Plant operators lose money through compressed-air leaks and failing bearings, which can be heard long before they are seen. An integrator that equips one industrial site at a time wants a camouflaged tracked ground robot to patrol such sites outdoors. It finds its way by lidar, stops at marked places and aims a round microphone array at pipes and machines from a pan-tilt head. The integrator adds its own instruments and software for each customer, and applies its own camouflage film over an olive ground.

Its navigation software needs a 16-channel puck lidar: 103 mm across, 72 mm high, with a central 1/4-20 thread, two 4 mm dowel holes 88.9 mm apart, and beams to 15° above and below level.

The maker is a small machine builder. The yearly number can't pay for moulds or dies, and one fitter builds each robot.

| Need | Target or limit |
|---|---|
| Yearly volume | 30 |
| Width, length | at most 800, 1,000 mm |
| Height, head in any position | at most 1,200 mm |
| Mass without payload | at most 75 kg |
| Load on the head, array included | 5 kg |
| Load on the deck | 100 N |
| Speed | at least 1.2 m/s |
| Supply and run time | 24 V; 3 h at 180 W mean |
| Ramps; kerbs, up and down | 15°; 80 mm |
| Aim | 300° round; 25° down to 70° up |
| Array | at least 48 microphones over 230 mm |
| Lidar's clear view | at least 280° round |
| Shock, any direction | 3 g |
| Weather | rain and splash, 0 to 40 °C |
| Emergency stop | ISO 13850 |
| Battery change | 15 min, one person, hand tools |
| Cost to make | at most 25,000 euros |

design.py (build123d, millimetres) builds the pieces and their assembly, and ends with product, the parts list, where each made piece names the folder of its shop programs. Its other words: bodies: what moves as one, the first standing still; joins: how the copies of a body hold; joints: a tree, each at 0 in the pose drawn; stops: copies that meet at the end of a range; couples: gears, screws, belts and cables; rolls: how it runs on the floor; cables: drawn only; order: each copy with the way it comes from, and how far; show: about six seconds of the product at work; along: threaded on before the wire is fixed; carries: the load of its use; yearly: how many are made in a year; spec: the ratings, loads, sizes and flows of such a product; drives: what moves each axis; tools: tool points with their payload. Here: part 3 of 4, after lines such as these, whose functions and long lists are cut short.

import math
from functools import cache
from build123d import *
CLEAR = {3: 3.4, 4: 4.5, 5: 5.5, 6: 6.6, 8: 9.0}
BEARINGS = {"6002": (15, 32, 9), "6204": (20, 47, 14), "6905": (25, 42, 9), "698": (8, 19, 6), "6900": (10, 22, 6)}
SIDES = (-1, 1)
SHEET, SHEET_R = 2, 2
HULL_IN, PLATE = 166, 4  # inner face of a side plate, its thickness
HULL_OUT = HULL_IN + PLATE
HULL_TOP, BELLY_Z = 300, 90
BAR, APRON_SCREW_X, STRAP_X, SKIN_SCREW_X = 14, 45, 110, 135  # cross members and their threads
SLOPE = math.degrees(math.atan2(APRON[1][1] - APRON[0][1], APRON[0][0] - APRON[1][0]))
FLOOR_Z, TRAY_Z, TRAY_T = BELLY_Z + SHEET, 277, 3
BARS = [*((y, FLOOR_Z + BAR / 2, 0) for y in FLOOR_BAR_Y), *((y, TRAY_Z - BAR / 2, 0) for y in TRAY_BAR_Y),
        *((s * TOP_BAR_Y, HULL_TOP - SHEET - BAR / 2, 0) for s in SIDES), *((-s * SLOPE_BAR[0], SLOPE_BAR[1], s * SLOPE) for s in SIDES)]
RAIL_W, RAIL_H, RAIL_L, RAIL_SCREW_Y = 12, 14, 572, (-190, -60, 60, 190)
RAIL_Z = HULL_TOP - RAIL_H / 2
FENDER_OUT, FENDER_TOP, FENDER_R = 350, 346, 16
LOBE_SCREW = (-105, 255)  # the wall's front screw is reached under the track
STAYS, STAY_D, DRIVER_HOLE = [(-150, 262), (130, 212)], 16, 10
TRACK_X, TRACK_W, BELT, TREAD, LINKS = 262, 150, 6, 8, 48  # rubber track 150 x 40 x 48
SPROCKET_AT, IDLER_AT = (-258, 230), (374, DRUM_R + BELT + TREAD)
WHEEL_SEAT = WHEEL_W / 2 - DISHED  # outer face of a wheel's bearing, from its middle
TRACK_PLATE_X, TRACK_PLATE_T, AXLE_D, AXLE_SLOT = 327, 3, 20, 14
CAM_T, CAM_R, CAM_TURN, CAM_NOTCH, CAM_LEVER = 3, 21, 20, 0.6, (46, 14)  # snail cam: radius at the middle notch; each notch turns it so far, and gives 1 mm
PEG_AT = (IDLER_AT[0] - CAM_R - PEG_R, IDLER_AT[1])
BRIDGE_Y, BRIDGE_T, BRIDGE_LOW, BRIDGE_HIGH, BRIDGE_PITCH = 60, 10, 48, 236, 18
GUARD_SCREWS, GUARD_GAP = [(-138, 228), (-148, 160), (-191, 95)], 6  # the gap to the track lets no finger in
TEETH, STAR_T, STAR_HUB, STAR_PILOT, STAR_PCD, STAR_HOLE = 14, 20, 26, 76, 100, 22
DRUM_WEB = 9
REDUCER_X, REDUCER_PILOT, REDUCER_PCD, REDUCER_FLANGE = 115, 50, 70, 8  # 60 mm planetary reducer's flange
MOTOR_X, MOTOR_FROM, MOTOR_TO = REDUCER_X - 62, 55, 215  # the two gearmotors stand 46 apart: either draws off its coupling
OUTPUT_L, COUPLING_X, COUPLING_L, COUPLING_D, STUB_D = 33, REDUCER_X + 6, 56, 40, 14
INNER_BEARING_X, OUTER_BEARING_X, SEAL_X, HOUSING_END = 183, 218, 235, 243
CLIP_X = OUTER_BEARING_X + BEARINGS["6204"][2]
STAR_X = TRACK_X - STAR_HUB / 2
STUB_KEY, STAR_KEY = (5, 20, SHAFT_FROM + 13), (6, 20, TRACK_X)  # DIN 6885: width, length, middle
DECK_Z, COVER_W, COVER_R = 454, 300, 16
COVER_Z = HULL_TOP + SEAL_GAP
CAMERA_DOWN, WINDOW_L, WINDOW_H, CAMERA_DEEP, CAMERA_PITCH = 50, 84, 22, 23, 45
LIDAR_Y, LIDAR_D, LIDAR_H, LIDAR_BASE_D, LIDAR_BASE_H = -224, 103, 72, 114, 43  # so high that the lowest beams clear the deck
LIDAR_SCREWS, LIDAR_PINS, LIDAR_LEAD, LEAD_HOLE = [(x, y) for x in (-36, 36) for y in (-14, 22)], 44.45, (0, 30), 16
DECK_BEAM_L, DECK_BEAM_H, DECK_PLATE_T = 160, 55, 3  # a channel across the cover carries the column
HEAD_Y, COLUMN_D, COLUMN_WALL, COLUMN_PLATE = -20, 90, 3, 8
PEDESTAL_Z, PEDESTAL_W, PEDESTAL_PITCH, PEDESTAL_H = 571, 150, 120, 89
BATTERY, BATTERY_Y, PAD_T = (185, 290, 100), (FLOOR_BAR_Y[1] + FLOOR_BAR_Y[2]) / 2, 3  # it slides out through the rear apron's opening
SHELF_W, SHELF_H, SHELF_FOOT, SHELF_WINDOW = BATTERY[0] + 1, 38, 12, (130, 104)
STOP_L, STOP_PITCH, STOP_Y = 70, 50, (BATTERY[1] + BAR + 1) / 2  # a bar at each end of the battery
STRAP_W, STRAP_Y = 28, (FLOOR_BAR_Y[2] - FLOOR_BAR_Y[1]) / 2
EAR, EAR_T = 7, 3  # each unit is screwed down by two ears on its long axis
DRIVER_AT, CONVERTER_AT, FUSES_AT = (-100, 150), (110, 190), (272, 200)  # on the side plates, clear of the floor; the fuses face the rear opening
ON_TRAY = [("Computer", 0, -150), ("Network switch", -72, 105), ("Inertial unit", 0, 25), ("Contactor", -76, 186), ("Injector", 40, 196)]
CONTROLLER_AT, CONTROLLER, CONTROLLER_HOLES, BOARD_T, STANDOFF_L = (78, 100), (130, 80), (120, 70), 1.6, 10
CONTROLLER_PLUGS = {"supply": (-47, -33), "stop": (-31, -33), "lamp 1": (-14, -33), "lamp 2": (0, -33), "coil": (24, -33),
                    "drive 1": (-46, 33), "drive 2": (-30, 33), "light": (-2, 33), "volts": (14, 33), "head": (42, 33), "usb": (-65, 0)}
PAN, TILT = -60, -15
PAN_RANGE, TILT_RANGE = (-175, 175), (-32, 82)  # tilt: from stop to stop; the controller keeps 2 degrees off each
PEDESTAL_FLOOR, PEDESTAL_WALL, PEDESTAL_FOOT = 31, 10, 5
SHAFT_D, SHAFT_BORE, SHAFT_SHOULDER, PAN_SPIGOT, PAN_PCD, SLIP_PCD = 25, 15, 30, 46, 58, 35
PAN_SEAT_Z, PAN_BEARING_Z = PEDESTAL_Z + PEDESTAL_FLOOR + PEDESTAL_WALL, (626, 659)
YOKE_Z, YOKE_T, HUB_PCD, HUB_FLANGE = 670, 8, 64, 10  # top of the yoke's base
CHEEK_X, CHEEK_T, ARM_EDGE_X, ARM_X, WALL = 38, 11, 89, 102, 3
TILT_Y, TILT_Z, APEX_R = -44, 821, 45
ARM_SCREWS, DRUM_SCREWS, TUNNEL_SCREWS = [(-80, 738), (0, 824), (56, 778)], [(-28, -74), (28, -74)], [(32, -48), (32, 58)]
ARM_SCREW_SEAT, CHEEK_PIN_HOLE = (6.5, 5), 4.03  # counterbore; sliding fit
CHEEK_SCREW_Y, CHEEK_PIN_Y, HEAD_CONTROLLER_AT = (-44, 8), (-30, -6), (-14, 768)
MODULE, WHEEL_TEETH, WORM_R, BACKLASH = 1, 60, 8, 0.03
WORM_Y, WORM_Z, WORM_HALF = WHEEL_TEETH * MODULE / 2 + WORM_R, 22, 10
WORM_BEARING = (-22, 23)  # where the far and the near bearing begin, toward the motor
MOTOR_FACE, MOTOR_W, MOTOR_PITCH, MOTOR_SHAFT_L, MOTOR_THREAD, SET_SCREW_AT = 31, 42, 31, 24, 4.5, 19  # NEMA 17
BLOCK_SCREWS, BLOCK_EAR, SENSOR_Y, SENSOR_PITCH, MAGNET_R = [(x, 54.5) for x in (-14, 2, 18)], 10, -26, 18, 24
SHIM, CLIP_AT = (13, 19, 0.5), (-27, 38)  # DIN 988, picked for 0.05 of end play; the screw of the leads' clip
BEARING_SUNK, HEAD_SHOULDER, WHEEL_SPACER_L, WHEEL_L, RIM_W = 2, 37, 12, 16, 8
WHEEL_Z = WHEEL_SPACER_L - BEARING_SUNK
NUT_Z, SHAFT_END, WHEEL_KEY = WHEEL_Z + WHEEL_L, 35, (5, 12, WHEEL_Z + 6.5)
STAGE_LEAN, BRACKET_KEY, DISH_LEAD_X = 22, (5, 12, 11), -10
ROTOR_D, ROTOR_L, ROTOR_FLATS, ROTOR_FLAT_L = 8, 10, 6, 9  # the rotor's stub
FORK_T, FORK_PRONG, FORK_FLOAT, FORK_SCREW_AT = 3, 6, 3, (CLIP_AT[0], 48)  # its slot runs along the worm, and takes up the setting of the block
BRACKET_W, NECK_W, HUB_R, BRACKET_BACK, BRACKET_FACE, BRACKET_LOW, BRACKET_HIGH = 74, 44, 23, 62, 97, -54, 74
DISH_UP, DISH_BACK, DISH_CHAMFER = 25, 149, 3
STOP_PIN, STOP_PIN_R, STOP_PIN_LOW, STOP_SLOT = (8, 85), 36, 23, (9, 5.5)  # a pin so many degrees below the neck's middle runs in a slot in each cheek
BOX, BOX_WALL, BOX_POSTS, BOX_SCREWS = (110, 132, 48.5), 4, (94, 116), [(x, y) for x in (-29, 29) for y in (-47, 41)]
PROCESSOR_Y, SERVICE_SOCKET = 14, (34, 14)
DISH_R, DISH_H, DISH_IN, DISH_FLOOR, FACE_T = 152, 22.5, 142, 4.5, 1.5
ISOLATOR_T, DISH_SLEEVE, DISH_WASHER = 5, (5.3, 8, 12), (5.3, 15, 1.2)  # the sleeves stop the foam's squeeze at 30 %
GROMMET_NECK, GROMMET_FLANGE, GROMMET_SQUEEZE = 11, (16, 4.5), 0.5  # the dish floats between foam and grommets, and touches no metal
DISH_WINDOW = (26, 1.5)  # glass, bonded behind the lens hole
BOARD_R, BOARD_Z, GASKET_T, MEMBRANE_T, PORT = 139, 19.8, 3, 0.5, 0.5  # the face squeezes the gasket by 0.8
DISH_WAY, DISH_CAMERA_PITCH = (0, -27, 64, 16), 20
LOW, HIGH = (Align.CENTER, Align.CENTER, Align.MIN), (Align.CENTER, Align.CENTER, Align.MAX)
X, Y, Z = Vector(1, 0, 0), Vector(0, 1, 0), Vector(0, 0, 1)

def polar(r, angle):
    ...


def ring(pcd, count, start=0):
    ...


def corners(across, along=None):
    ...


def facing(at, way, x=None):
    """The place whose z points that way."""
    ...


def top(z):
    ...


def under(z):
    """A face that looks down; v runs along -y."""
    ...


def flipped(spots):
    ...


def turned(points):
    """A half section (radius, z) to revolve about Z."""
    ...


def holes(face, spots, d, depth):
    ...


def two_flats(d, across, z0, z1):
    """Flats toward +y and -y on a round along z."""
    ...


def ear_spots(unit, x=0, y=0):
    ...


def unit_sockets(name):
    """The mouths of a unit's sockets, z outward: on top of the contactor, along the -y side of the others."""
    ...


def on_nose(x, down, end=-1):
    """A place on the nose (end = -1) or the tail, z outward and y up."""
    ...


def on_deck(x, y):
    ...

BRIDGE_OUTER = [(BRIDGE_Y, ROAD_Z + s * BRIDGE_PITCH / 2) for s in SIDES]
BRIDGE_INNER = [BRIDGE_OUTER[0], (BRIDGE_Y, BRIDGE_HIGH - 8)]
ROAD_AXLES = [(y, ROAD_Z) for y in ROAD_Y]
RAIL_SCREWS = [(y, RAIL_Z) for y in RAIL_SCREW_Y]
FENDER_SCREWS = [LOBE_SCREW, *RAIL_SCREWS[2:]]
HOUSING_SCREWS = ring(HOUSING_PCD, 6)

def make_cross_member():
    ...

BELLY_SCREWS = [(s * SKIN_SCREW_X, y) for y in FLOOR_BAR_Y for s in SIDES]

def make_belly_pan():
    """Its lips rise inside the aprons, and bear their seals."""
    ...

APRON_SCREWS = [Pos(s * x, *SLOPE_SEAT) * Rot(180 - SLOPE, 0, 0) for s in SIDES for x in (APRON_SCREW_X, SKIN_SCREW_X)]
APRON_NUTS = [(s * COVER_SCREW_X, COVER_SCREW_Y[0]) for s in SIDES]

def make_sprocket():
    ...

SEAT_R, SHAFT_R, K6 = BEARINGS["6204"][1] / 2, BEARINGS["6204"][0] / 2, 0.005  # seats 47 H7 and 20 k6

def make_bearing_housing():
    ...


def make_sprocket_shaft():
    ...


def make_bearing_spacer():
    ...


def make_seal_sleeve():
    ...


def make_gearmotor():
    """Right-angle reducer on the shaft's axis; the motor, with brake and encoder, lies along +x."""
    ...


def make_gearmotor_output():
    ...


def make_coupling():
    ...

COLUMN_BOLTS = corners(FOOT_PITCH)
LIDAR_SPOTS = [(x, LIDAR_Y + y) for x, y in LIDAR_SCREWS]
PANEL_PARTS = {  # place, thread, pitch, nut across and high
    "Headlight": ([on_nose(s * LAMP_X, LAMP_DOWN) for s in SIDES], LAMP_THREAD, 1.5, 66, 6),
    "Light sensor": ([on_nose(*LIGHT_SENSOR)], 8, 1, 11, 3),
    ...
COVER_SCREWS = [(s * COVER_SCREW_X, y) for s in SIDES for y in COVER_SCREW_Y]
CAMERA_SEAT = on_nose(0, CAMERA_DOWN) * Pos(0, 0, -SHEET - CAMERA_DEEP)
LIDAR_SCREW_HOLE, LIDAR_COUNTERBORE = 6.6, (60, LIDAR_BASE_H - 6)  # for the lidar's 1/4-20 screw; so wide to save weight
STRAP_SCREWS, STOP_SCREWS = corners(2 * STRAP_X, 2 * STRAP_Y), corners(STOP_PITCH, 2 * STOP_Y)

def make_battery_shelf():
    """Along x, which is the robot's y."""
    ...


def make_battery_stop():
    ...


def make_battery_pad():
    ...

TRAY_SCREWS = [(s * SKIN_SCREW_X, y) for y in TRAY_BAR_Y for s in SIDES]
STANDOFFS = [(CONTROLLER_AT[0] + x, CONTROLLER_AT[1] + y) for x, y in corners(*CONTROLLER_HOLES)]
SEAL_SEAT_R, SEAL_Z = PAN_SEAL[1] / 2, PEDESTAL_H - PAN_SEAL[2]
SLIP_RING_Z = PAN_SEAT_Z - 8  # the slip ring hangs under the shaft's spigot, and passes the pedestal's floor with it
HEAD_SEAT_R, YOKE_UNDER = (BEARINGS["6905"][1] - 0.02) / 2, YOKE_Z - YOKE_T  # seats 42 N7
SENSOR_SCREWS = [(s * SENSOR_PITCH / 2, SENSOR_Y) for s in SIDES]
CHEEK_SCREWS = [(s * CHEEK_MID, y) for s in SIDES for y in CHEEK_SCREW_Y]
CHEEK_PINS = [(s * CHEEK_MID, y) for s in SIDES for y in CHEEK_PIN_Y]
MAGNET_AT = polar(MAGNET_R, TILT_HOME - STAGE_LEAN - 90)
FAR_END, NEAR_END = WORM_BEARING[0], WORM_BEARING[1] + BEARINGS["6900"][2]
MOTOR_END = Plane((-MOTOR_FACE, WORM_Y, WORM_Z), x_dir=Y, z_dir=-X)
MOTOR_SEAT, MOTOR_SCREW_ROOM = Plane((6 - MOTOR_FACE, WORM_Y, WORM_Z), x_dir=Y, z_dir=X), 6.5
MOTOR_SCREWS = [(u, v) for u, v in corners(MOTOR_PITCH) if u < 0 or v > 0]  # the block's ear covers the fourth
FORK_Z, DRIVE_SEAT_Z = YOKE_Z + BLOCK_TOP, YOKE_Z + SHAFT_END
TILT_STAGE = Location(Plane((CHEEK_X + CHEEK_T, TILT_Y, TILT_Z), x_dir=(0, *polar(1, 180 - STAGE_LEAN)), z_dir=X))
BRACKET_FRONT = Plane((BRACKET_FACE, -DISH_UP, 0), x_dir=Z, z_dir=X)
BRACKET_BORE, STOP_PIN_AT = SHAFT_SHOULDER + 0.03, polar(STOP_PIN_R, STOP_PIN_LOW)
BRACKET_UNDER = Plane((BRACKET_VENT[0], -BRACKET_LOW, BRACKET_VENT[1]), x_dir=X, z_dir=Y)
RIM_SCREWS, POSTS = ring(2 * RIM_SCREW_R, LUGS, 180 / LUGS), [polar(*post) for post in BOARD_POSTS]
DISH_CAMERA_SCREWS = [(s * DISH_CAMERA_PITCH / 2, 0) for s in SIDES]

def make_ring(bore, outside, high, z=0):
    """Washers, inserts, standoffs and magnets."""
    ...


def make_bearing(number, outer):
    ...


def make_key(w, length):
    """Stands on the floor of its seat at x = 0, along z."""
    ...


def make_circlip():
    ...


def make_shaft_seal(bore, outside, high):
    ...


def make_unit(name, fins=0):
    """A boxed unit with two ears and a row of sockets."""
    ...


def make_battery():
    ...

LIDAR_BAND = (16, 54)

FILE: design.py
@cache
def make_lidar():
    r, (low, high) = LIDAR_D / 2, LIDAR_BAND
    with BuildPart() as part:
        revolve(turned([(0, 0), (r - 1, 0), (r, 1), (r, low), (r - 4, low), (r - 4, high), (r, high), (r, LIDAR_H - 3), (r - 1, LIDAR_H - 1), (r - 3, LIDAR_H), (0, LIDAR_H)]), Axis.Z)
        holes(under(0), [(0, 0)], 6.35, 8)  # 1/4-20 UNC
        holes(under(0), [(s * LIDAR_PINS, 0) for s in SIDES], 4.04, 5.5)
    return part.part


@cache
def make_lidar_window():
    return make_ring(LIDAR_D - 8, LIDAR_D - 2, LIDAR_BAND[1] - LIDAR_BAND[0], LIDAR_BAND[0])


@cache
def make_lidar_screw():
    with BuildPart() as part:
        revolve(turned([(0, -12.7), (3.175, -12.7), (3.175, 0), (4.75, 0), (4.75, 6.35), (0, 6.35)]), Axis.Z)
        with BuildSketch(top(6.35)):
            RegularPolygon(2.38, 6, major_radius=False)
        extrude(amount=-3.5, mode=Mode.SUBTRACT)
    return part.part


@cache
def make_depth_camera():
    """Its back is z = 0; the glass stands in the window of the nose."""
    with BuildPart() as part:
        with BuildSketch():
            SlotOverall(90, 25)
        extrude(amount=CAMERA_DEEP - 0.3)
        with BuildSketch():
            SlotOverall(WINDOW_L - 2, WINDOW_H - 2)
        extrude(amount=CAMERA_DEEP + SHEET)
        holes(top(CAMERA_DEEP + SHEET), [(-31, 0), (-13, 0), (17, 0), (31, 0)], 9, 0.6)
        holes(under(0), [(s * CAMERA_PITCH / 2, 0) for s in SIDES], 3, 5)
    return part.part


@cache
def make_dish_camera():
    with BuildPart() as part:
        Box(28, 28, 9, align=LOW)
        revolve(turned([(0, 9), (7, 9), (7, 16), (5, 16), (5, 15), (0, 15.5)]), Axis.Z)
        holes(under(0), DISH_CAMERA_SCREWS, 3, 6)
    return part.part


@cache
def make_slip_ring():
    """Hangs under its flange, whose face is z = 0."""
    with BuildPart() as part:
        revolve(turned([(0, -30), (11, -30), (11, -3), (22, -3), (22, 0), (4.1, 0), (4.1, -6), (7.1, -6), (7.1, -24), (0, -24)]), Axis.Z)
        holes(top(0), ring(SLIP_PCD, 3), CLEAR[4], 3)
    return part.part


@cache
def make_slip_ring_rotor():
    with BuildPart() as part:
        revolve(turned([(0, -23.9), (7, -23.9), (7, -6.1), (ROTOR_D / 2, -6.1), (ROTOR_D / 2, ROTOR_L), (0, ROTOR_L)]), Axis.Z)
        two_flats(ROTOR_D, ROTOR_FLATS, ROTOR_L - ROTOR_FLAT_L, ROTOR_L)
    return part.part


# ================================================================ where each copy stands, what it moves with, and how it goes in
AT, BODIES, JOINS, JOINTS, COUPLES, DRIVES, ROLLERS, STOPS = {}, {"hull": []}, [], [], [], [], [], []
# Screws in metal go in with medium thread lock.
SCREWS = {"Frame screw": ("ISO4762", 6, 16), "Axle screw": ("ISO4762", 8, 20), "Housing screw": ("ISO4762", 6, 16), "Reducer screw": ("ISO4762", 5, 20),
          "Sprocket bolt": ("ISO4762", 8, 50), "Shaft end screw": ("ISO4762", 8, 20), "Peg screw": ("ISO4762", 5, 8), "Rail screw": ("ISO4762", 5, 16),
          "Bridge screw": ("ISO4762", 5, 16), "Guard screw": ("ISO7380", 5, 8), "Apron screw": ("ISO7380", 5, 16), "Strap screw": ("ISO7380", 5, 12), "Stop screw": ("ISO4762", 5, 20),
          "Skin screw": ("ISO7380", 5, 12), "Fender screw": ("ISO4762", 5, 16), "Stay screw": ("ISO7380", 5, 25), "Cover screw": ("ISO7380", 4, 12),
          "Unit screw": ("ISO4762", 3, 6), "Board screw": ("ISO7380", 3, 6), "Lidar base screw": ("ISO4762", 5, 12), "Column bolt": ("ISO4762", 8, 16),
          "Pedestal screw": ("ISO4762", 5, 16), "Hub screw": ("ISO4762", 4, 16), "Slip ring screw": ("ISO4762", 4, 10), "Block screw": ("ISO4762", 4, 16), "Motor screw": ("ISO4762", 3, 10),
          "Sensor screw": ("ISO4762", 3, 8), "Cheek screw": ("ISO10642", 5, 16), "Arm screw": ("ISO4762", 3, 10), "Cable cover screw": ("ISO4762", 3, 12), "Drum screw": ("ISO4762", 3, 12),
          "Box screw": ("ISO4762", 5, 12), "Dish screw": ("ISO7380", 5, 20), "Rim screw": ("ISO7380", 3, 6), "Worm set screw": ("ISO4026", 3, 4), "Bracket set screw": ("ISO4026", 6, 8),
          "Fork screw": ("ISO4762", 3, 10)}
FLIP, WASHER_T = Rot(180, 0, 0), 1.6


def place(name, at, body="hull"):
    AT.setdefault(name, []).append(Location(at) if isinstance(at, Plane) else at)
    BODIES.setdefault(body, []).append(copy := f"{name}-{len(AT[name])}")
    return copy


def where(copy):
    name, _, number = copy.rpartition("-")
    return AT[name][int(number) - 1]


def out_of(at):
    return at.z_axis.direction


def put(copies, way=Z, travel=60):
    return {"put": [copies] if isinstance(copies, str) else list(copies), "from": [round(v, 5) for v in way], "travel": travel}


def moved(copy, path):
    """Comes in by several straight moves, given from its place outward."""
    return {"put": [copy], "path": [[round(v, 4) for v in move] for move in path]}


def group(name, steps, way=Z, travel=120):
    return [{"group": name, "steps": steps}, put("@" + name, way, travel)]


def spread(at, spots):
    return [at * Pos(*spot) for spot in spots]


def screw_in(name, places, body="hull"):
    """One step for screws that all point the same way."""
    return put([place(name, at, body) for at in places], out_of(places[0]), SCREWS[name][2] + 2)


def press_in(name, places, host, body="hull", how="press"):
    copies = [place(name, at, body) for at in places]
    JOINS.extend([copy, host, how] for copy in copies)
    return put(copies, out_of(places[0]), 14)


def bearing(name, at, inner_body, outer_body):
    return [place(f"{name} inner ring", at, inner_body), place(f"{name} outer ring", at, outer_body)]


def hinge(name, on, at, axis, span=None):
    JOINTS.append({"name": name, "type": "hinge", "on": on, "moves": name, "at": list(at.position), "axis": list(axis), **({"range": span} if span else {})})


def unit(name, at, body="hull", piece=None):
    copy = place(piece or name, at, body)
    return [put(copy, out_of(at), 30), screw_in("Unit screw", spread(at * Pos(0, 0, EAR_T), ear_spots(name)), body)]

def wheel_set(name, piece, side, y, z):
    """A wheel on two bearings, with its axle and spacer."""
    out, (*_, width) = X * side, BEARINGS["6002"]
    along = lambda x: facing((side * x, y, z), out, -Y)
    wheel, axle = place(piece, along(TRACK_X), name), place("Axle", along(HULL_OUT))
    inner, outer = (bearing("Wheel bearing", along(x), "hull", name) for x in (TRACK_X - WHEEL_SEAT, TRACK_X + WHEEL_SEAT - width))
    JOINS.extend([[inner[1], wheel, "press"], [outer[1], wheel, "press"]])
    hinge(name, "hull", along(TRACK_X), X)
    spacer = place("Axle spacer", along(TRACK_X + WHEEL_SEAT))
    return wheel, group(name, [put(wheel), put(inner, -out, 25), put(outer, out, 25), put(axle, -out, 130), put(spacer, out, 40)], out)


def track_drive(name, side):
    """Housing, shaft, bearings, seal, coupling and gearmotor; then the sprocket."""
    out = X * side
    along = lambda x=0: facing((side * x, *SPROCKET_AT), out, Y)
    key = lambda piece, size, d: place(piece, along(size[2]) * Pos(d / 2 - size[0] / 2 - 0.5, 0, 0), name)
    housing, shaft = place("Bearing housing", along()), place("Sprocket shaft", along(), name)
    inner, outer = (bearing("Sprocket bearing", along(x), name, "hull") for x in (INNER_BEARING_X, OUTER_BEARING_X))
    clip, seal, coupling = place("Circlip", along(CLIP_X)), place("Shaft seal", along(SEAL_X)), place("Coupling", along(COUPLING_X), name)
    motor = [place("Gearmotor", along()), place("Gearmotor output", along(), name)]
    stub_key, star_key = key("Coupling key", STUB_KEY, STUB_D), key("Sprocket key", STAR_KEY, 2 * SHAFT_R)
    JOINS.extend([[inner[0], shaft, "press"], [outer[0], shaft, "press"], [clip, housing, "snap"], [seal, housing, "press"], [coupling, shaft, "clamp"], [coupling, motor[1], "clamp"],
                  [stub_key, shaft, "press"], [star_key, shaft, "press"]])  # keys are only tapped into their seats, and shut in by their hubs
    cartridge = [put(housing), put(inner, out, 80), *group(f"{name} shaft", [put(shaft), put(stub_key, Y, 10), put(coupling, -out, 30)], -out, 190),
                 put(place("Bearing spacer", along(INNER_BEARING_X + BEARINGS["6204"][2]), name), out, 100), put(outer, out, 65), put(clip, out, 50),
                 put(place("Seal sleeve", along(CLIP_X), name), out, 50), put(seal, out, 50), put(star_key, Y, 10), put(motor, -out, 40),
                 screw_in("Reducer screw", spread(along(REDUCER_X - REDUCER_FLANGE) * FLIP, ring(REDUCER_PCD, 4, 45)))]
    star, bolts = place("Sprocket", along(TRACK_X), name), ring(STAR_PCD, 4, 45)
    faces = [along(TRACK_X + STAR_T / 2), along(TRACK_X - STAR_T / 2) * FLIP]
    drums = [place("Sprocket drum", at, name) for at in faces]
    sprocket = [put(star), put(drums[0], out, 10), put(drums[1], -out, 10), screw_in("Sprocket bolt", spread(faces[0] * Pos(0, 0, DRUM_WEB), bolts), name),
                put([place("Sprocket nut", at, name) for at in spread(faces[1] * Pos(0, 0, DRUM_WEB), bolts)], -out, 15)]
    hinge(name, "hull", along(TRACK_X), X)
    DRIVES.append({"joint": name, "by": motor, "rated": 23, "peak": 45, "speed": 900, "brake": True})  # 1.27 N m x 20 x 0.92
    inside = [*group(f"{name} cartridge", cartridge, -out), screw_in("Housing screw", spread(along(HULL_OUT), HOUSING_SCREWS))]
    return star, inside, [*group(f"{name} wheel", sprocket, out), put(place("Shaft end washer", along(STAR_X + STAR_HUB), name), out, 30),
                          screw_in("Shaft end screw", [along(STAR_X + STAR_HUB + 3)], name)]


def standing(side, x, t):
    """A plate that was drawn lying flat, stood up from x to x + t on that side."""
    return Plane.YZ.offset(x if side > 0 else -x - t)


def across(side, x, spots, way=1):
    """Places at (y, z) on that side, pointing outward (1) or inward (-1)."""
    return [facing((side * x, y, z), X * side * way, Y) for y, z in spots]


def tensioner(side, x, way):
    """A snail cam and its peg on a plate's face at x; the idler's screw clamps the cam, the plate and the axle together."""
    out = X * side * way
    return [screw_in("Peg screw", across(side, x, [PEG_AT], way)), put(place("Tension cam", facing((side * x, *IDLER_AT), out, -Y)), out, 10),
            screw_in("Axle screw", across(side, x + way * CAM_T, [IDLER_AT], way))]


def track_plate(hand, side):
    """The outer plate on its bridge and axles."""
    out, face = X * side, TRACK_PLATE_X + TRACK_PLATE_T
    plate = place("Track plate", standing(side, TRACK_PLATE_X, TRACK_PLATE_T))
    fitted = [put(plate), press_in("Clinch nut", across(side, TRACK_PLATE_X, [*STAYS, *GUARD_SCREWS, PEG_AT], -1), plate)]
    return [*group(f"{hand} track plate", fitted, out, 60), screw_in("Bridge screw", across(side, face, BRIDGE_OUTER)), screw_in("Axle screw", across(side, face, ROAD_AXLES)),
            *tensioner(side, face, 1), put(place("Sprocket guard", standing(side, face, SHEET)), out, 20), screw_in("Guard screw", across(side, face + SHEET, GUARD_SCREWS))]


def track_module(hand, side):
    """Two lists of steps: the side plate with its drive and electrics; and, once the frame stands, the wheels, track and track plate."""
    out, drive = X * side, f"{hand} track"
    star, cartridge, steps = track_drive(drive, side)
    wall, bridge = place("Side plate", standing(side, HULL_IN, PLATE)), place("Track bridge", Plane((side * HULL_OUT, BRIDGE_Y + side * BRIDGE_T / 2, 0), x_dir=out, z_dir=Y * -side))
    plate = [put(wall), press_in("Clinch nut", across(side, HULL_OUT, [PEG_AT]), wall), press_in("Clinch nut", across(side, HULL_IN, [LOBE_SCREW], -1), wall),
             put(bridge, out, 30), screw_in("Bridge screw", across(side, HULL_IN, BRIDGE_INNER, -1))]
    for name, at in (("Servo driver", DRIVER_AT), ("Converter", CONVERTER_AT), ("Fuse holder" if side < 0 else "Minus bar", FUSES_AT)):
        plate += unit(name, facing((side * HULL_IN, *at), -out, Y * side))
    track = place("Track", Pos(side * TRACK_X, 0, 0))
    for name, piece, y, z in [(f"{hand} idler", "Idler", *IDLER_AT), *((f"{hand} road wheel {k + 1}", "Road wheel", *axle) for k, axle in enumerate(ROAD_AXLES))]:
        wheel, more = wheel_set(name, piece, side, y, z)
        steps += more
        COUPLES.append({"follows": name, "drive": drive, "between": [wheel, star], "belt": track})
    ROLLERS.append([drive, star])
    # The endless track is laid on from the side while the idler's axle is still loose. Rolled 60 forward, the idler frees 118 of track;
    # the lugs need 88 to pass the rims. Then the idler is rolled back, and screwed through its cams
    steps += [screw_in("Axle screw", across(side, HULL_IN, ROAD_AXLES, -1)), {"put": [track], "in_place": "wound"}, *tensioner(side, HULL_IN, -1), *track_plate(hand, side)]
    return [*group(f"{hand} side", plate + cartridge, out), screw_in("Frame screw", across(side, HULL_OUT, [(y, z) for y, z, _ in BARS[:3]]))], steps


def fender(hand, side):
    """The fender drops behind the washers of its slack screws, which are then tightened through the holes in its skirt."""
    out, seats = X * side, across(side, HULL_OUT + SHEET, FENDER_SCREWS)
    hood = place("Fender", Pos(side * (HULL_OUT + FENDER_OUT) / 2, 0, 0))
    wall, skirt = place("Fender wall", standing(side, HULL_OUT, SHEET)), place("Fender skirt", standing(side, FENDER_OUT - SHEET, SHEET))
    JOINS.extend([[wall, hood, "weld"], [skirt, hood, "weld"]])  # TIG, ground flush
    return [put([place("Fender washer", at) for at in seats], out, 10), screw_in("Fender screw", [at * Pos(0, 0, 1) for at in seats]),
            put([place("Fender stay", at) for at in across(side, TRACK_PLATE_X + TRACK_PLATE_T, STAYS)], out, 30),
            *group(f"{hand} fender", [put(hood), put(wall, -out, 20), put(skirt, out, 20)], Z, 170), screw_in("Stay screw", across(side, FENDER_OUT, STAYS))]


def battery():
    """Two lists of steps: shelf, straps and front stop; and the battery, which slides in from the rear and is shut in by the other stop."""
    foot = Pos(0, BATTERY_Y, FLOOR_Z + BAR)
    seat = foot * Pos(0, 0, SHELF_H)
    shelf, pack = place("Battery shelf", foot * Rot(0, 0, 90)), place("Battery", seat * Pos(0, 0, PAD_T))
    pads = [place("Battery pad", seat * Pos(0, 0, z)) for z in (0, PAD_T + BATTERY[2])]
    JOINS.extend([pad, pack, "glue"] for pad in pads)  # self-adhesive
    front, rear = ([put(place("Battery stop", seat * Pos(0, end * STOP_Y, BAR / 2)), Z, 20),
                    screw_in("Stop screw", spread(seat * Pos(0, 0, BAR), [(x, y) for x, y in STOP_SCREWS if y * end > 0]))] for end in SIDES)
    return [*group("shelf", [put(shelf), press_in("Clinch nut", spread(seat * Pos(0, 0, -SHEET) * FLIP, STOP_SCREWS), shelf), *front]),
            put([place("Battery strap", foot * Pos(0, s * STRAP_Y, SHEET) * Rot(0, 0, 90)) for s in SIDES]), screw_in("Strap screw", spread(foot * Pos(0, 0, 2 * SHEET), STRAP_SCREWS))], \
           [*group("battery", [put(pack), put(pads[0], -Z, 10), put(pads[1], Z, 10)], Y, 440), *rear]


def apron(name, end, path):
    sheet, cup, seal = place("Apron", end), place("Finger cup", end), place("Apron seal", end)
    rings, inward = [place("Apron ring", end * at * Pos(0, 0, -SHEET) * FLIP) for at in APRON_SCREWS], end.y_axis.direction
    JOINS.extend([piece, sheet, "glue"] for piece in (cup, seal, *rings))
    nuts = press_in("Apron nut", spread(end * Location(under(HULL_TOP - SHEET)), flipped(APRON_NUTS)), sheet)
    return [{"group": name, "steps": [put(sheet), nuts, put(cup, -Z, 30), put(rings, inward, 30), {"put": [seal], "in_place": "wound"}]},  # the strip is laid on from its roll
            moved("@" + name, path), screw_in("Apron screw", [end * at for at in APRON_SCREWS])]


def lower_hull():
    # A closed tub: the aprons and the cover have seals; the belly pan's sides and the housings' flanges are bedded in PU sealant, which isn't drawn
    bars = [place("Cross member", Pos(0, y, z) * Rot(turn, 0, 0)) for y, z, turn in BARS]
    (right_side, right_gear), (left_side, left_gear), (shelf, pack) = track_module("right", -1), track_module("left", 1), battery()
    steps = [put(place("Belly pan", Pos(0, 0, 0))), put(bars[:3]), screw_in("Skin screw", spread(Location(under(BELLY_Z)), flipped(BELLY_SCREWS))), *shelf,
             *right_side, put(bars[3:], X, 40), *left_side, *(screw_in("Frame screw", across(side, HULL_OUT, [(y, z) for y, z, _ in BARS[3:]])) for side in SIDES)]
    for side in SIDES:
        steps += [put(place("Rail", Pos(side * (HULL_IN - RAIL_W / 2), 0, RAIL_Z) * Rot(0, 0, 90 - 90 * side)), Z, 30), screw_in("Rail screw", across(side, HULL_OUT, RAIL_SCREWS[:2]))]
    tray = place("Electronics tray", Pos(0, 0, TRAY_Z))
    on_tray = [put(tray), press_in("Standoff", spread(Pos(0, 0, TRAY_Z), STANDOFFS), tray), put(place("Controller board", Pos(*CONTROLLER_AT, TRAY_Z + STANDOFF_L))),
               screw_in("Board screw", spread(Pos(0, 0, TRAY_Z + STANDOFF_L + BOARD_T), STANDOFFS))]
    for name, x, y in ON_TRAY:
        on_tray += unit(name, Pos(x, y, TRAY_Z + TRAY_T) * Rot(0, 0, 180 * (name in ("Computer", "Injector"))))
    return [*steps, *right_gear, *left_gear, *pack, *apron("front apron", Rot(0, 0, 0), [Y * -150]), *apron("rear apron", Rot(0, 0, 180), [Y * 32, Vector(0, *polar(180, SLOPE))]),
            *fender("right", -1), *fender("left", 1), *group("tray", on_tray), screw_in("Skin screw", spread(Pos(0, 0, TRAY_Z + TRAY_T), TRAY_SCREWS))]


def upper_hull():
    # Lidar base, column foot and the camera's glass are bedded in sealant, and the panel parts have their own thin gaskets; neither is drawn
    cover, deck_plate = place("Hull cover", Pos(0, 0, 0)), place("Deck plate", Pos(0, HEAD_Y, DECK_Z - SHEET))
    walls = [place("Cover side", Pos(s * COVER_W / 2, 0, COVER_Z) * Rot(0, 0, -90 * s)) for s in SIDES]
    foot, tube, cap = place("Column foot", on_deck(0, HEAD_Y)), place("Column", Pos(0, HEAD_Y, DECK_Z + COLUMN_PLATE)), place("Column top", Pos(0, HEAD_Y, PEDESTAL_Z - COLUMN_PLATE))
    JOINS.extend([*([wall, piece, "weld"] for wall in walls for piece in (cover, deck_plate)), [tube, foot, "weld"], [tube, cap, "weld"]])  # TIG
    bolts = spread(Pos(0, HEAD_Y, DECK_Z - SHEET - DECK_PLATE_T) * FLIP, COLUMN_BOLTS)
    steps = [put(cover), put(deck_plate, -Z, 160), put(walls[0], -X, 30), put(walls[1], X, 30), *group("column", [put(foot), put(tube), put(cap)]),
             put([place("Washer", at) for at in bolts], -Z, 10), screw_in("Column bolt", [at * Pos(0, 0, WASHER_T) for at in bolts])]
    for name, (places, d, *_) in PANEL_PARTS.items():
        for at in places:
            steps += [put(place(name, at), out_of(at), 60), put(place(f"Ring nut M{d}", at * Pos(0, 0, -SHEET) * FLIP), -out_of(at), 50)]
    foot, seat = on_deck(0, LIDAR_Y), on_deck(0, LIDAR_Y) * Pos(0, 0, LIDAR_BASE_H)
    base = place("Lidar base", foot)
    lidar = [put(base), press_in("Dowel pin", [seat * Pos(LIDAR_PINS, 0, -7)], base), put([place("Lidar", seat), place("Lidar window", seat)]),
             put(place("Lidar screw", foot * Pos(0, 0, LIDAR_COUNTERBORE[1]) * FLIP), -Z, LIDAR_COUNTERBORE[1] + 15)]
    camera = [put(place("Camera bracket", Pos(0, 0, 0))), put(place("Depth camera", CAMERA_SEAT), out_of(CAMERA_SEAT), 30),
              screw_in("Board screw", spread(CAMERA_SEAT * Pos(0, 0, -SHEET) * FLIP, [(s * CAMERA_PITCH / 2, 0) for s in SIDES]))]
    steps += [*group("lidar", lidar), *group("camera", camera, Y, 40),
              screw_in("Lidar base screw", [Pos(x, y, DECK_Z - SHEET * (2 - k % 2)) * FLIP for k, (x, y) in enumerate(LIDAR_SPOTS)]),
              press_in("Cable bush", [Pos(LIDAR_LEAD[0], LIDAR_Y + LIDAR_LEAD[1], DECK_Z - SHEET) * FLIP], cover)]
    steps.append(press_in("Camera bezel", [on_nose(0, CAMERA_DOWN)], cover, how="glue"))
    gasket = place("Cover gasket", Pos(0, 0, HULL_TOP))
    JOINS.extend([gasket, wall, "glue"] for wall in walls)  # self-adhesive
    steps += [put(gasket, -Z, 20), put([place("Spacer ring", at) for at in spread(Pos(0, 0, HULL_TOP), COVER_SCREWS)], -Z, 10)]
    return [*group("upper hull", steps, Z, 100), screw_in("Cover screw", spread(Pos(0, 0, COVER_Z + SHEET), COVER_SCREWS))]


def home_sensor(stage, body):
    return [put(place("Home sensor", stage * Pos(0, SENSOR_Y, 0), body), out_of(stage), 20), screw_in("Sensor screw", spread(stage * Pos(0, 0, 4), SENSOR_SCREWS), body)]


def worm_stage(joint, stage, turn, shaft, shaft_body):
    """Wheel, key and nut on the shaft, which stands so many degrees from the stage's x; then worm, block and motor on the yoke."""
    up, toward_motor, rotor = out_of(stage), -stage.x_axis.direction, f"{joint} worm"
    on_shaft = lambda z: stage * Pos(0, 0, z) * Rot(0, 0, turn)
    key, wheel = place("Wheel key", on_shaft(WHEEL_KEY[2]) * Pos(SHAFT_D / 2 - 3, 0, 0), shaft_body), place("Worm wheel", on_shaft(WHEEL_Z), shaft_body)
    magnet = press_in("Home magnet", [on_shaft(WHEEL_Z + WHEEL_L - RIM_W + 3) * Pos(*MAGNET_AT) * FLIP], wheel, shaft_body, "glue")
    axis = stage * Location(Plane((0, WORM_Y, WORM_Z), x_dir=-Y, z_dir=-X)) * Rot(0, 0, -WHEEL_TEETH * turn % 360)
    worm, face = place("Worm", axis, rotor), stage * Location(MOTOR_END)
    far, near = (bearing(name, axis * Pos(0, 0, s), rotor, "pan") for name, s in zip(("Worm end bearing", "Worm bearing"), WORM_BEARING))
    motor = [place(f"{joint.title()} motor", face, "pan"), place(f"{joint.title()} motor shaft", axis * Pos(0, 0, MOTOR_FACE), rotor)]
    housing = place("Worm block", stage, "pan")
    JOINS.extend([[key, shaft, "press"], [far[1], housing, "press"], [near[0], worm, "press"]])
    hinge(rotor, "pan", axis, toward_motor)
    COUPLES.append({"follows": rotor, "drive": joint, "ratio": WHEEL_TEETH, "between": [worm, wheel]})
    # Peak: 0.5 N m x 60 x 0.4 in pan, and 1 N m x 60 x 0.3, from rest under load, in tilt; rated: at speed. Worm and wheel are packed with worm-gear grease.
    DRIVES.append({"joint": joint, "by": motor, **{"pan": {"rated": 5, "peak": 12, "speed": 60}, "tilt": {"rated": 12, "peak": 18, "speed": 30, "brake": True}}[joint]})
    spindle = [put(worm), put(near, toward_motor, 10), put(motor, toward_motor, 20),
               screw_in("Worm set screw", [axis * facing((6, 0, SET_SCREW_AT), X)], rotor)]
    block = [put(housing), put(place("Shim", axis * Pos(0, 0, FAR_END - SHIM[2]), "pan"), toward_motor, 60), put(far, toward_motor, 60),
             *group(f"{joint} spindle", spindle, toward_motor, 60), screw_in("Motor screw", spread(stage * Location(MOTOR_SEAT), MOTOR_SCREWS), "pan")]
    return [put(place("Wheel spacer", on_shaft(-BEARING_SUNK), shaft_body), up, 45), put(key, on_shaft(0).x_axis.direction, 10), *group(f"{joint} wheel", [put(wheel), magnet], up, 30),
            put(place("Lock nut", on_shaft(NUT_Z), shaft_body), up, 12), *group(f"{joint} drive", block, stage.y_axis.direction, 25),
            screw_in("Block screw", spread(stage * Pos(0, 0, BLOCK_EAR), BLOCK_SCREWS), "pan")]


PAN_AXIS = Pos(0, HEAD_Y, 0)
YOKE = PAN_AXIS * Rot(0, 0, PAN)
TILT_LINK = YOKE * Location(Plane((0, TILT_Y, TILT_Z), x_dir=(0, *polar(1, 180 - TILT)), z_dir=X))
BOX_AT = TILT_LINK * Location(BRACKET_FRONT)
DISH = BOX_AT * Pos(0, 0, DISH_BACK - BRACKET_FACE)
BOARD_AT = DISH * Pos(0, 0, BOARD_Z) * FLIP


def taped(name, seal):
    """A cover, and the step that sticks its tape on from the roll."""
    cover, tape = place(name, YOKE, "pan"), place(seal, YOKE, "pan")
    JOINS.append([tape, cover, "glue"])
    return cover, {"put": [tape], "in_place": "wound"}


def drive_cover():
    cover, tape = taped("Drive cover", "Drive cover seal")
    inserts = press_in("Insert", [YOKE * at for at in across(1, CHEEK_X + CHEEK_T, ARM_SCREWS, -1)], cover, "pan")
    return [*group("drive cover", [put(cover), inserts, tape], out_of(TILT_LINK), 60), screw_in("Arm screw", [YOKE * at for at in across(1, CHEEK_X + ARM_SCREW_SEAT[1], ARM_SCREWS, -1)], "pan")]


def cable_cover():
    cover, tape = taped("Cable cover", "Cable cover seal")
    return [*group("cable cover", [put(cover), tape], -out_of(TILT_LINK), 60),
            screw_in("Cable cover screw", [YOKE * at for at in across(-1, CHEEK_X + CHEEK_T + ARM_SCREW_SEAT[1], ARM_SCREWS)], "pan")]


def head():
    # The cheeks' feet, the pedestal's foot and the processor box's floor are bedded in sealant, which isn't drawn
    hinge("pan", "hull", PAN_AXIS * Pos(0, 0, YOKE_Z), Z, [a - PAN for a in PAN_RANGE])
    hinge("tilt", "pan", TILT_LINK, -out_of(TILT_LINK), [a - TILT for a in TILT_RANGE])
    side, forward, stage, below = out_of(TILT_LINK), TILT_LINK.x_axis.direction, YOKE * Pos(0, 0, YOKE_Z), YOKE * Location(under(YOKE_UNDER))
    width = BEARINGS["6905"][2]

    # pan joint, on the yoke's base
    base, shaft, hub = place("Yoke base", YOKE, "pan"), place("Pan shaft", PAN_AXIS), place("Pan hub", YOKE, "pan")
    lower, upper = (bearing("Head bearing", PAN_AXIS * Pos(0, 0, z), "hull", "pan") for z in PAN_BEARING_Z)
    JOINS.extend([[upper[1], base, "press"], [lower[1], hub, "press"]])
    spindle = [put(hub), put(lower, Z, 40), put(place("Pan spacer", PAN_AXIS * Pos(0, 0, PAN_BEARING_Z[0] + width)), Z, 40)]
    fork, spigot = YOKE * Pos(0, 0, FORK_Z), PAN_AXIS * Pos(0, 0, SLIP_RING_Z)
    clip = fork * Pos(*CLIP_AT, FORK_T)  # the clip grips the slip ring's leads, and keeps all pull off the rotor
    steps = [put(base), press_in("Dowel pin", spread(stage * Pos(0, 0, -6), CHEEK_PINS), base, "pan"), *home_sensor(stage, "pan"), put(upper, -Z, 15), *group("pan hub", spindle, -Z, 20),
             screw_in("Hub screw", spread(below * Pos(0, 0, HUB_FLANGE), ring(HUB_PCD, 4, 45)), "pan"), put(shaft, -Z, 90), *worm_stage("pan", stage, -PAN, shaft, "hull"),
             put([place("Slip ring", spigot), place("Slip ring rotor", spigot * Rot(0, 0, PAN), "pan")], -Z, 50),
             screw_in("Slip ring screw", spread(spigot * FLIP * Pos(0, 0, 3), ring(SLIP_PCD, 3))),
             put(place("Drive sleeve", YOKE, "pan"), Z, 110), put(place("Drive fork", fork, "pan"), -YOKE.x_axis.direction, 30),
             put(place("Cable clip", clip, "pan"), Z, 10), screw_in("Fork screw", [fork * Pos(*FORK_SCREW_AT, FORK_T), clip * Pos(0, 0, 2)], "pan")]

    # tilt joint, between the cheeks
    shaft, key = place("Tilt shaft", TILT_LINK, "tilt"), place("Wheel key", TILT_LINK * Pos(SHAFT_SHOULDER / 2 - 3, 0, BRACKET_KEY[2]), "tilt")
    left, right = (bearing("Head bearing", TILT_LINK * Pos(0, 0, z), "tilt", "pan") for z in (CHEEK_X, -CHEEK_X - width))
    drive_cheek, cable_cheek, stage = place("Drive cheek", YOKE, "pan"), place("Cable cheek", YOKE, "pan"), YOKE * TILT_STAGE
    JOINS.extend([[key, shaft, "press"], [left[1], drive_cheek, "press"], [right[1], cable_cheek, "press"]])
    bush = press_in("Shaft bush", [TILT_LINK * facing((SHAFT_BORE / 2, 0, DISH_LEAD_X), X)], shaft, "tilt")
    bracket, pin = place("Tilt bracket", TILT_LINK, "tilt"), place("Stop pin", TILT_LINK * Pos(*STOP_PIN_AT, -STOP_PIN[1] / 2), "tilt")
    rings = [place("V-ring", at * Pos(0, 0, CHEEK_X), "tilt") for at in (TILT_LINK, TILT_LINK * FLIP)]
    JOINS.extend([piece, bracket, "press"] for piece in (pin, *rings))
    STOPS.extend({"joint": "tilt", "at": end - TILT, "between": [pin, drive_cheek]} for end in TILT_RANGE)
    fitted = [put(bracket), put(pin, side, 70), put(rings[0], side, 10), put(rings[1], -side, 10), put(place("Breather", TILT_LINK * Location(BRACKET_UNDER), "tilt"), TILT_LINK.y_axis.direction, 12)]
    arms = [put(shaft), bush, put(key, forward, 10), *group("tilt bracket", fitted, side, 130), screw_in("Bracket set screw", [TILT_LINK * facing((-HUB_R, 0, 0), -X)], "tilt"),
            *group("drive cheek", [put(drive_cheek), put(left, -side, 15), *home_sensor(stage, "pan")], side, 50),
            *worm_stage("tilt", stage, STAGE_LEAN - TILT, shaft, "tilt"), *drive_cover()]
    cable_arm = [put(cable_cheek), put(right, side, 15), *unit("Head controller", YOKE * facing((-CHEEK_X - CHEEK_T, *HEAD_CONTROLLER_AT), -X, -Y), "pan")]
    steps += [*group("arms", arms + group("cable arm", cable_arm, -side, 20), Z, 100), screw_in("Cheek screw", spread(below, flipped(CHEEK_SCREWS)), "pan")]

    # the leads are plugged in; then the tunnel comes from the rear and above, the drum from the front, and the cable cover from the side
    rear, (tunnel, tape), drum = YOKE.y_axis.direction, taped("Tunnel cover", "Tunnel seal"), place("Drum cover", YOKE, "pan")
    for name, cover, spots, more, path in (("tunnel cover", tunnel, TUNNEL_SCREWS, [tape], [Z * 60, rear * 130]), ("drum cover", drum, DRUM_SCREWS, [], [rear * -50])):
        steps += [{"group": name, "steps": [put(cover), press_in("Insert", spread(below * Pos(0, 0, -YOKE_T), flipped(spots)), cover, "pan"), *more]},
                  moved("@" + name, path), screw_in("Drum screw", spread(below, flipped(spots)), "pan")]

    # pedestal
    foot = PAN_AXIS * Pos(0, 0, PEDESTAL_Z)
    pedestal = place("Pedestal", foot)
    steps += [*cable_cover(), *group("pedestal", [put(pedestal), press_in("Pan seal", [foot * Pos(0, 0, SEAL_Z)], pedestal)], -Z, 100),
              screw_in("Pedestal screw", spread(foot * Pos(0, 0, PEDESTAL_FLOOR) * FLIP, ring(PAN_PCD, 4, 45)))]
    return [*group("head", steps, Z, 40), screw_in("Pedestal screw", spread(PAN_AXIS * Location(under(PEDESTAL_Z - COLUMN_PLATE)), corners(PEDESTAL_PITCH)))]


def dish():
    forward, floor = out_of(DISH), BOX_AT * Pos(0, 0, BOX_WALL)
    box = [put(place("Processor box", BOX_AT, "tilt")), put(place("Service socket", BOX_AT * facing((BOX[0] / 2, *SERVICE_SOCKET), X), "tilt"), out_of(TILT_LINK), 15),
           *unit("Processor", floor * Pos(0, PROCESSOR_Y, 0), "tilt")]
    shell, board, face = place("Dish shell", DISH, "tilt"), place("Microphone board", BOARD_AT, "tilt"), place("Dish face", DISH * Pos(0, 0, DISH_H), "tilt")
    gasket, membrane = place("Port gasket", DISH * Pos(0, 0, DISH_H - MEMBRANE_T) * FLIP, "tilt"), place("Acoustic membrane", DISH * Pos(0, 0, DISH_H - MEMBRANE_T), "tilt")
    window, posts = place("Dish window", DISH * Pos(0, 0, DISH_H - DISH_WINDOW[1]), "tilt"), lambda z: spread(DISH * Pos(0, 0, z), corners(*BOX_POSTS))
    JOINS.extend([[gasket, board, "glue"], [membrane, face, "glue"], [window, face, "glue"]])  # the face lifts off with membrane and window, and the board with its gasket
    clamped = DISH_FLOOR + GROMMET_FLANGE[1] - GROMMET_SQUEEZE
    pan = [put(shell), press_in("Insert", spread(DISH * Pos(0, 0, DISH_H), RIM_SCREWS) + spread(DISH * Pos(0, 0, BOARD_Z - BOARD_T), flipped(POSTS)), shell, "tilt"),
           put([place("Dish grommet", at, "tilt") for at in posts(DISH_FLOOR)], forward, 10),
           put(place("Dish camera", DISH * Pos(0, 0, DISH_FLOOR), "tilt"), forward, 25), screw_in("Sensor screw", spread(DISH * FLIP, DISH_CAMERA_SCREWS), "tilt")]
    return [*group("processor box", box, forward), screw_in("Box screw", spread(floor, BOX_SCREWS), "tilt"), put(place("Dish isolator", BOX_AT * Pos(0, 0, BOX[2]), "tilt"), forward, 10),
            put([place("Dish sleeve", at, "tilt") for at in posts(clamped - DISH_SLEEVE[2])], forward, 15), *group("dish shell", pan, forward),
            put([place("Dish washer", at, "tilt") for at in posts(clamped)], forward, 10), screw_in("Dish screw", posts(clamped + DISH_WASHER[2]), "tilt"),
            *group("microphone board", [put(board), put(gasket, forward, 10)], forward, 20), screw_in("Board screw", spread(DISH * Pos(0, 0, BOARD_Z), flipped(POSTS)), "tilt"),
            *group("dish face", [put(face), put([membrane, window], -forward, 10)], forward, 20), screw_in("Rim screw", spread(DISH * Pos(0, 0, DISH_H + FACE_T), RIM_SCREWS), "tilt")]


ORDER = [*lower_hull(), *upper_hull(), *head(), *dish()]

# ================================================================ cables
# Rails: 25.6 V from the battery, 60 A fuse, isolator, fuse box -> contactor -> two servo drivers, and back by the minus bar (16 mm2; 6 mm2 to each driver,
#   which draws 21 A rated and is limited to 30 A from the supply; its motor takes 42 A at the peak); the charge socket comes in by a 15 A fuse;
#   25.6 V, 10 A branch -> two converters -> 12 V 10 A for the computer; 12 V for the network switch (6 W) and, on a lead of its own, the lidar (8 W);
#   25.6 V, 2 A branch -> PoE injector -> 48 V 15 W on the blue Ethernet pairs, through the slip ring -> processor (10 W) -> microphone board and dish camera;
#   25.6 V, 7.5 A branch -> controller board -> 5 V 1 A for its logic, the lamps, the contactor's coil, the precharge, and the head's drives (3 A) through the slip ring.
# The motors' cables and those of 5 mm and less hold all their cores, plus and minus among them. The leads in the head have plugs of 8 mm, which pass its bores.
# Track motors: power and brake, and encoder and Hall sensors, each on a cable from its servo driver; a brake is on without power.
# Stop button: one contact feeds the contactor's coil, the precharge and the head's drives; the other feeds the servo drivers' safe torque off, so that they
#   neither drive nor charge their rail, and is read by the controller board. The computer stays on.
#   The board drops the contactor and the head's drives after 200 ms without a word from the computer, and restores them only on a reset:
#   it finds the drivers' rail dead (or the contactor has welded), charges it through 10 ohms, and then closes.
# Head motors with their encoders, the tilt's brake, and home sensors: on the head controller. Microphone board and dish camera: on the processor.
def socket(copy, k):
    return where(copy) * unit_sockets(copy.rpartition("-")[0])[k]


def back_of(copy, depth, x=0):
    return where(copy) * Pos(x, 0, -depth) * FLIP


def plug(name):
    return where("Controller board-1") * Pos(*CONTROLLER_PLUGS[name], BOARD_T)


def cable(d, colour, start, way, end, bodies=("hull",)):
    """From one socket to another, by the points of its way; bodies: one for all, or one for each point."""
    points = [start.position, *map(Vector, way), end.position]
    ways = [out_of(start), *(((b - a).normalized() + (c - b).normalized()).normalized() for a, b, c in zip(points, points[1:], points[2:])), -out_of(end)]
    return {"d": d, "finish": f"{colour} rubber", "through": [[bodies[min(k, len(bodies) - 1)], [round(v, 2) for v in p], [round(v, 3) for v in w]] for k, (p, w) in enumerate(zip(points, ways))]}


def within(frame, *points):
    return [(frame * Pos(*p)).position for p in points]


def drive_socket(side, k):
    """Of the servo driver on that side, counted from the rear: supply, bus, encoder, motor."""
    return socket(f"Servo driver-{1 + (side > 0)}", 3 - k if side > 0 else k)


POLE = lambda x: where("Battery-1") * facing((x, BATTERY[1] / 2 + 12, BATTERY[2] / 2), Y)
FUSE, MINUS, RELAY, COMPUTER, NETWORK, INJECTOR, HEAD_DRIVER, PROCESSOR = (
    lambda k, name=name: socket(f"{name}-1", k) for name in ("Fuse holder", "Minus bar", "Contactor", "Computer", "Network switch", "Injector", "Head controller", "Processor"))
LIDAR_IN = lambda x: where("Lidar-1") * Pos(*LIDAR_LEAD) * Pos(x, 0, 0) * FLIP
SLIP_RING_IN, SLIP_RING_OUT = lambda x: back_of("Slip ring-1", 30, x), lambda x: where("Slip ring rotor-1") * Pos(x, 0, ROTOR_L)

MOTOR_SOCKET, ENCODER_SOCKET = Pos(MOTOR_TO - 43, 0, MOTOR_X + 42), Pos(MOTOR_TO - 12, 0, MOTOR_X + 39)
CABLES = [
    cable(8, "red", POLE(-9), [(-53, 323, 223), (-93, 327, 247), (-134, 326, 249)], FUSE(0)),
    cable(8, "black", POLE(9), [(41, 317, 211), (81, 318, 229), (140, 318, 241)], MINUS(3)),
    cable(4, "black", MINUS(2), [(148, 290, 245), (100, 300, 268), (-100, 308, 270), (-142, 312, 250)], FUSE(1)),
    cable(6, "black", MINUS(0), [(150, 212, 238), (126, 170, 240), (122, 20, 222), (140, -38, 222)], drive_socket(1, 0) * Pos(3.5, 0, 0)),
    cable(6, "black", MINUS(1), [(152, 247, 233), (109, 199, 251), (-19, 71, 259), (-100, -13, 259), (-152, -38, 225)], drive_socket(-1, 0) * Pos(-3.5, 0, 0)),
    cable(8, "red", FUSE(3), [(-150, 278, 254), (-128, 250, 286), (-123, 219, 331), (-112, 225, 352)], back_of("Isolator-1", 46, 5)),
    cable(8, "red", back_of("Isolator-1", 46, -5), [(-84, 241, 346), (-96, 237, 317), (-116, 250, 279), (-139, 265, 251)], FUSE(4)),
    cable(8, "red", FUSE(5), [(-142, 252, 282), (-141, 246, 314), (-138, 221, 359), (-116, 195, 360)], RELAY(0)),
    cable(6, "red", RELAY(1), [(-92, 170, 362), (-125, 110, 345), (-124, 30, 290), (-132, -20, 240), (-148, -48, 218)], drive_socket(-1, 0) * Pos(3.5, 0, 0)),
    cable(6, "red", RELAY(2), [(-60, 174, 355), (33, 107, 332), (104, 43, 291), (131, -21, 241), (145, -55, 214)], drive_socket(1, 0) * Pos(-3.5, 0, 0)),
    cable(9, "orange", drive_socket(-1, 3), [(-147, -133, 211), (-126, -99, 228)], where("Gearmotor-1") * MOTOR_SOCKET),
    cable(9, "orange", drive_socket(1, 3), [(144, -131, 215), (120, -96, 229)], where("Gearmotor-2") * MOTOR_SOCKET),
    cable(5, "green", drive_socket(-1, 2), [(-148, -108, 203), (-122, -78, 219)], where("Gearmotor-1") * ENCODER_SOCKET),
    cable(5, "green", drive_socket(1, 2), [(141, -102, 211), (125, -85, 218)], where("Gearmotor-2") * ENCODER_SOCKET),
    cable(3, "grey", plug("drive 1"), [(17, 118, 305), (-34, 51, 298), (-89, -19, 256), (-137, -73, 208)], drive_socket(-1, 1)),
    cable(3, "grey", plug("drive 2"), [(75, 107, 315), (100, 53, 302), (128, -27, 242), (145, -70, 207)], drive_socket(1, 1)),
    cable(4, "red", FUSE(8), [(-151, 205, 238), (-153, 139, 235)], socket("Converter-1", 0)),
    cable(4, "red", FUSE(8), [(-140, 206, 246), (-80, 170, 262), (90, 150, 264), (144, 134, 248)], socket("Converter-2", 2)),
    cable(4, "red", back_of("Charge socket-1", 24), [(72, 255, 355), (0, 262, 310), (-95, 284, 275), (-140, 298, 250)], FUSE(2)),
    cable(4, "red", FUSE(6), [(-138, 245, 250), (-90, 244, 280), (-30, 222, 315), (0, 120, 335), (24, 70, 322)], plug("supply")),
    cable(4, "red", FUSE(7), [(-136, 238, 242), (-70, 250, 262), (0, 246, 285)], INJECTOR(2)),
    cable(4, "grey", plug("coil"), [(92, 80, 316), (-1, 147, 346), (-44, 179, 345)], RELAY(4)),
    cable(4, "yellow", plug("stop"), [(52, 52, 322), (100, -80, 362), (116, -225, 375), (118, -254, 390)], back_of("Stop button-1", 42)),
    cable(3, "grey", plug("lamp 1"), [(48, 65, 311), (9, -35, 331), (-52, -184, 336), (-79, -254, 338)], back_of("Headlight-1", 28)),
    cable(3, "grey", plug("lamp 2"), [(84, 50, 322), (112, -90, 340), (96, -245, 336)], back_of("Headlight-2", 28)),
    cable(3, "grey", plug("light"), [(72, 120, 330), (20, 30, 378), (-60, -120, 385), (-69, -255, 422)], back_of("Light sensor-1", 16)),
    cable(3, "grey", plug("volts"), [(86, 146, 325), (30, 210, 355), (4, 250, 361)], back_of("Voltmeter-1", 36)),
    cable(4, "black", plug("usb") * facing((0, 0, 6), -X), [(-4, 88, 300), (4, 48, 312), (46, 0, 318), (56, -55, 307)], COMPUTER(0)),
    cable(4, "red", socket("Converter-2", 0), [(144, 76, 245), (110, 30, 268), (55, -35, 300), (32, -68, 306)], COMPUTER(1)),
    cable(3, "black", socket("Inertial unit-1", 0), [(0, -25, 290), (0, -62, 304)], COMPUTER(2)),
    cable(5, "blue", NETWORK(5), [(-32, 20, 296), (-30, -50, 305)], COMPUTER(3)),
    cable(4, "black", COMPUTER(4), [(-60, -68, 318), (-52, -85, 352), (-15, -180, 385), (0, -245, 397)], CAMERA_SEAT * FLIP),
    cable(4, "red", socket("Converter-1", 2), [(-146, 74, 244), (-118, 30, 262), (-112, 36, 290)], NETWORK(0)),
    cable(4, "red", socket("Converter-1", 1), [(-140, 96, 250), (-85, 10, 270), (-70, -50, 340), (-20, -165, 400), (-3, -194, 440), (-3, -194, 467)], LIDAR_IN(-3)),
    cable(6, "blue", NETWORK(3), [(-62, 25, 305), (-36, -50, 360), (-2, -160, 398), (2.3, -194, 440), (2.3, -194, 467)], LIDAR_IN(2.3)),
    cable(4, "black", NETWORK(1), [(-98, 46, 305), (-106, 62, 338), (-118, 200, 398), (-119, 260, 412)], back_of("Antenna-1", 18)),
    cable(4, "black", NETWORK(2), [(-78, 46, 308), (-64, 66, 345), (90, 220, 398), (115, 260, 412)], back_of("Antenna-2", 18)),
    cable(5, "blue", NETWORK(4), [(-40, 46, 310), (-23, 67, 336), (10, 203, 333), (30, 249, 322), (41, 246, 301)], INJECTOR(1)),
    cable(5, "blue", INJECTOR(0), [(61, 239, 307), (59, 231, 331), (30, 96, 379), (8, 11, 414), (-4, -20, 440), (-4, -20, 510)], SLIP_RING_IN(-4)),
    cable(5, "grey", plug("head"), [(112, 118, 332), (30, 16, 378), (4, -20, 440), (4, -20, 510)], SLIP_RING_IN(4)),
    cable(4, "grey", SLIP_RING_OUT(-2), within(YOKE, (-2, 0, 690), (-2, -1, 709), (-2, 4, 720), (-5, 14, 725), (-12, 22, 724), (-22, 25, 721.5), (-35, 25, 722), (-78, 39, 728), (-87, 18, 717), (-71, 5, 718)),
          HEAD_DRIVER(0), ["pan"]),
    cable(4, "blue", SLIP_RING_OUT(2), [*within(YOKE, (2, 0, 690), (2, -1, 709), (2, 4, 720), (-1, 16, 725), (-10, 26, 723.5), (-22, 29, 721.5), (-32, 29, 721.5), (-45, 34, 727), (-60, 49, 742), (-65, 38, 766), (-71, -26, 808)),
           *within(TILT_LINK, (0, 0, -60), (-3, 0, -30), (1, 0, -14), (16, 0, -8), (60, 0, -10), (97, 0, -10))], PROCESSOR(1), ["pan"] * 11 + ["tilt"]),
    cable(4, "black", HEAD_DRIVER(1), within(YOKE, (-57, 1, 718), (-64, 5, 698)), YOKE * facing((-66, WORM_Y - MOTOR_W / 2, YOKE_Z + WORM_Z), -Y), ["pan"]),
    cable(4, "black", HEAD_DRIVER(2), within(YOKE, (-61, 1, 722), (-56, 22, 719), (-44, 39, 722), (-27, 44, 725), (8, 34, 716), (36, 27, 712), (59, 17, 711)),
          YOKE * TILT_STAGE * facing((-82, WORM_Y + MOTOR_W / 2, WORM_Z), Y), ["pan"]),
    cable(2, "grey", HEAD_DRIVER(3), within(YOKE, (-60, -18, 718), (-56, 16, 716), (-40, 19, 719), (-31, 4, 718), (-28, -32, 700), (-10, -44, 682)),
          YOKE * facing((0, SENSOR_Y - 4.5, 678), -Y), ["pan"]),
    cable(2, "grey", HEAD_DRIVER(4), within(YOKE, (-63, -22, 725), (-59, 26, 719), (-46, 44, 722), (-27, 49, 724), (-4, 42, 724), (50, 16, 723), (65, 7, 725), (86, 6, 732), (97, 5, 760), (84, 0, 797), (68, -9, 817), (60, -19, 853)),
          YOKE * TILT_STAGE * facing((0, SENSOR_Y - 4.5, 8), -Y), ["pan"]),
    cable(4, "grey", PROCESSOR(2), within(BOX_AT, (8, -32, 18), (6, -40, 38), (2, -28, 56)), DISH * Pos(0, DISH_WAY[1], BOARD_Z - BOARD_T) * FLIP, ["tilt"]),
    cable(3, "black", PROCESSOR(0), within(BOX_AT, (-25, -30, 20), (-22, -34, 40), (-16, -28, 56)), DISH * facing((-6, -14, DISH_FLOOR + 5), -Y), ["tilt"]),
    cable(3, "blue", PROCESSOR(3), within(BOX_AT, (27, -21, 23), (31, -12, 39), (29, 11, 35), (31, 34, 26)), back_of("Service socket-1", 8), ["tilt"]),
]


if __name__ == "__main__":
    assembly = Compound(children=[
        *[at * make_cross_member() for at in AT["Cross member"]],  # Cross member
        *[at * make_battery_stop() for at in AT["Battery stop"]],  # Battery stop
        AT["Battery shelf"][0] * make_battery_shelf(),  # Battery shelf-1
        AT["Belly pan"][0] * make_belly_pan(),  # Belly pan-1
        AT["Fuse holder"][0] * make_unit("Fuse holder"),  # Fuse holder-1
        AT["Contactor"][0] * make_unit("Contactor"),  # Contactor-1
        AT["Minus bar"][0] * make_unit("Minus bar"),  # Minus bar-1
        *[at * make_unit("Converter", fins=6) for at in AT["Converter"]],  # Converter
        AT["Battery"][0] * make_battery(),  # Battery-1
        *[at * make_battery_pad() for at in AT["Battery pad"]],  # Battery pad
        *[at * make_bearing_housing() for at in AT["Bearing housing"]],  # Bearing housing
        *[at * make_sprocket_shaft() for at in AT["Sprocket shaft"]],  # Sprocket shaft
        *[at * make_bearing("6204", outer=False) for at in AT["Sprocket bearing inner ring"]],  # Sprocket bearing inner ring
        *[at * make_bearing("6204", outer=True) for at in AT["Sprocket bearing outer ring"]],  # Sprocket bearing outer ring
        *[at * make_circlip() for at in AT["Circlip"]],  # Circlip
        *[at * make_shaft_seal(25, 2 * SEAT_R, 7) for at in AT["Shaft seal"]],  # Shaft seal
        *[at * make_coupling() for at in AT["Coupling"]],  # Coupling
        *[at * make_gearmotor() for at in AT["Gearmotor"]],  # Gearmotor
        *[at * make_gearmotor_output() for at in AT["Gearmotor output"]],  # Gearmotor output
        *[at * make_key(*STUB_KEY[:2]) for at in AT["Coupling key"]],  # Coupling key
        *[at * make_key(*STAR_KEY[:2]) for at in AT["Sprocket key"]],  # Sprocket key
        *[at * make_bearing_spacer() for at in AT["Bearing spacer"]],  # Bearing spacer
        *[at * make_seal_sleeve() for at in AT["Seal sleeve"]],  # Seal sleeve
        *[at * make_sprocket() for at in AT["Sprocket"]],  # Sprocket
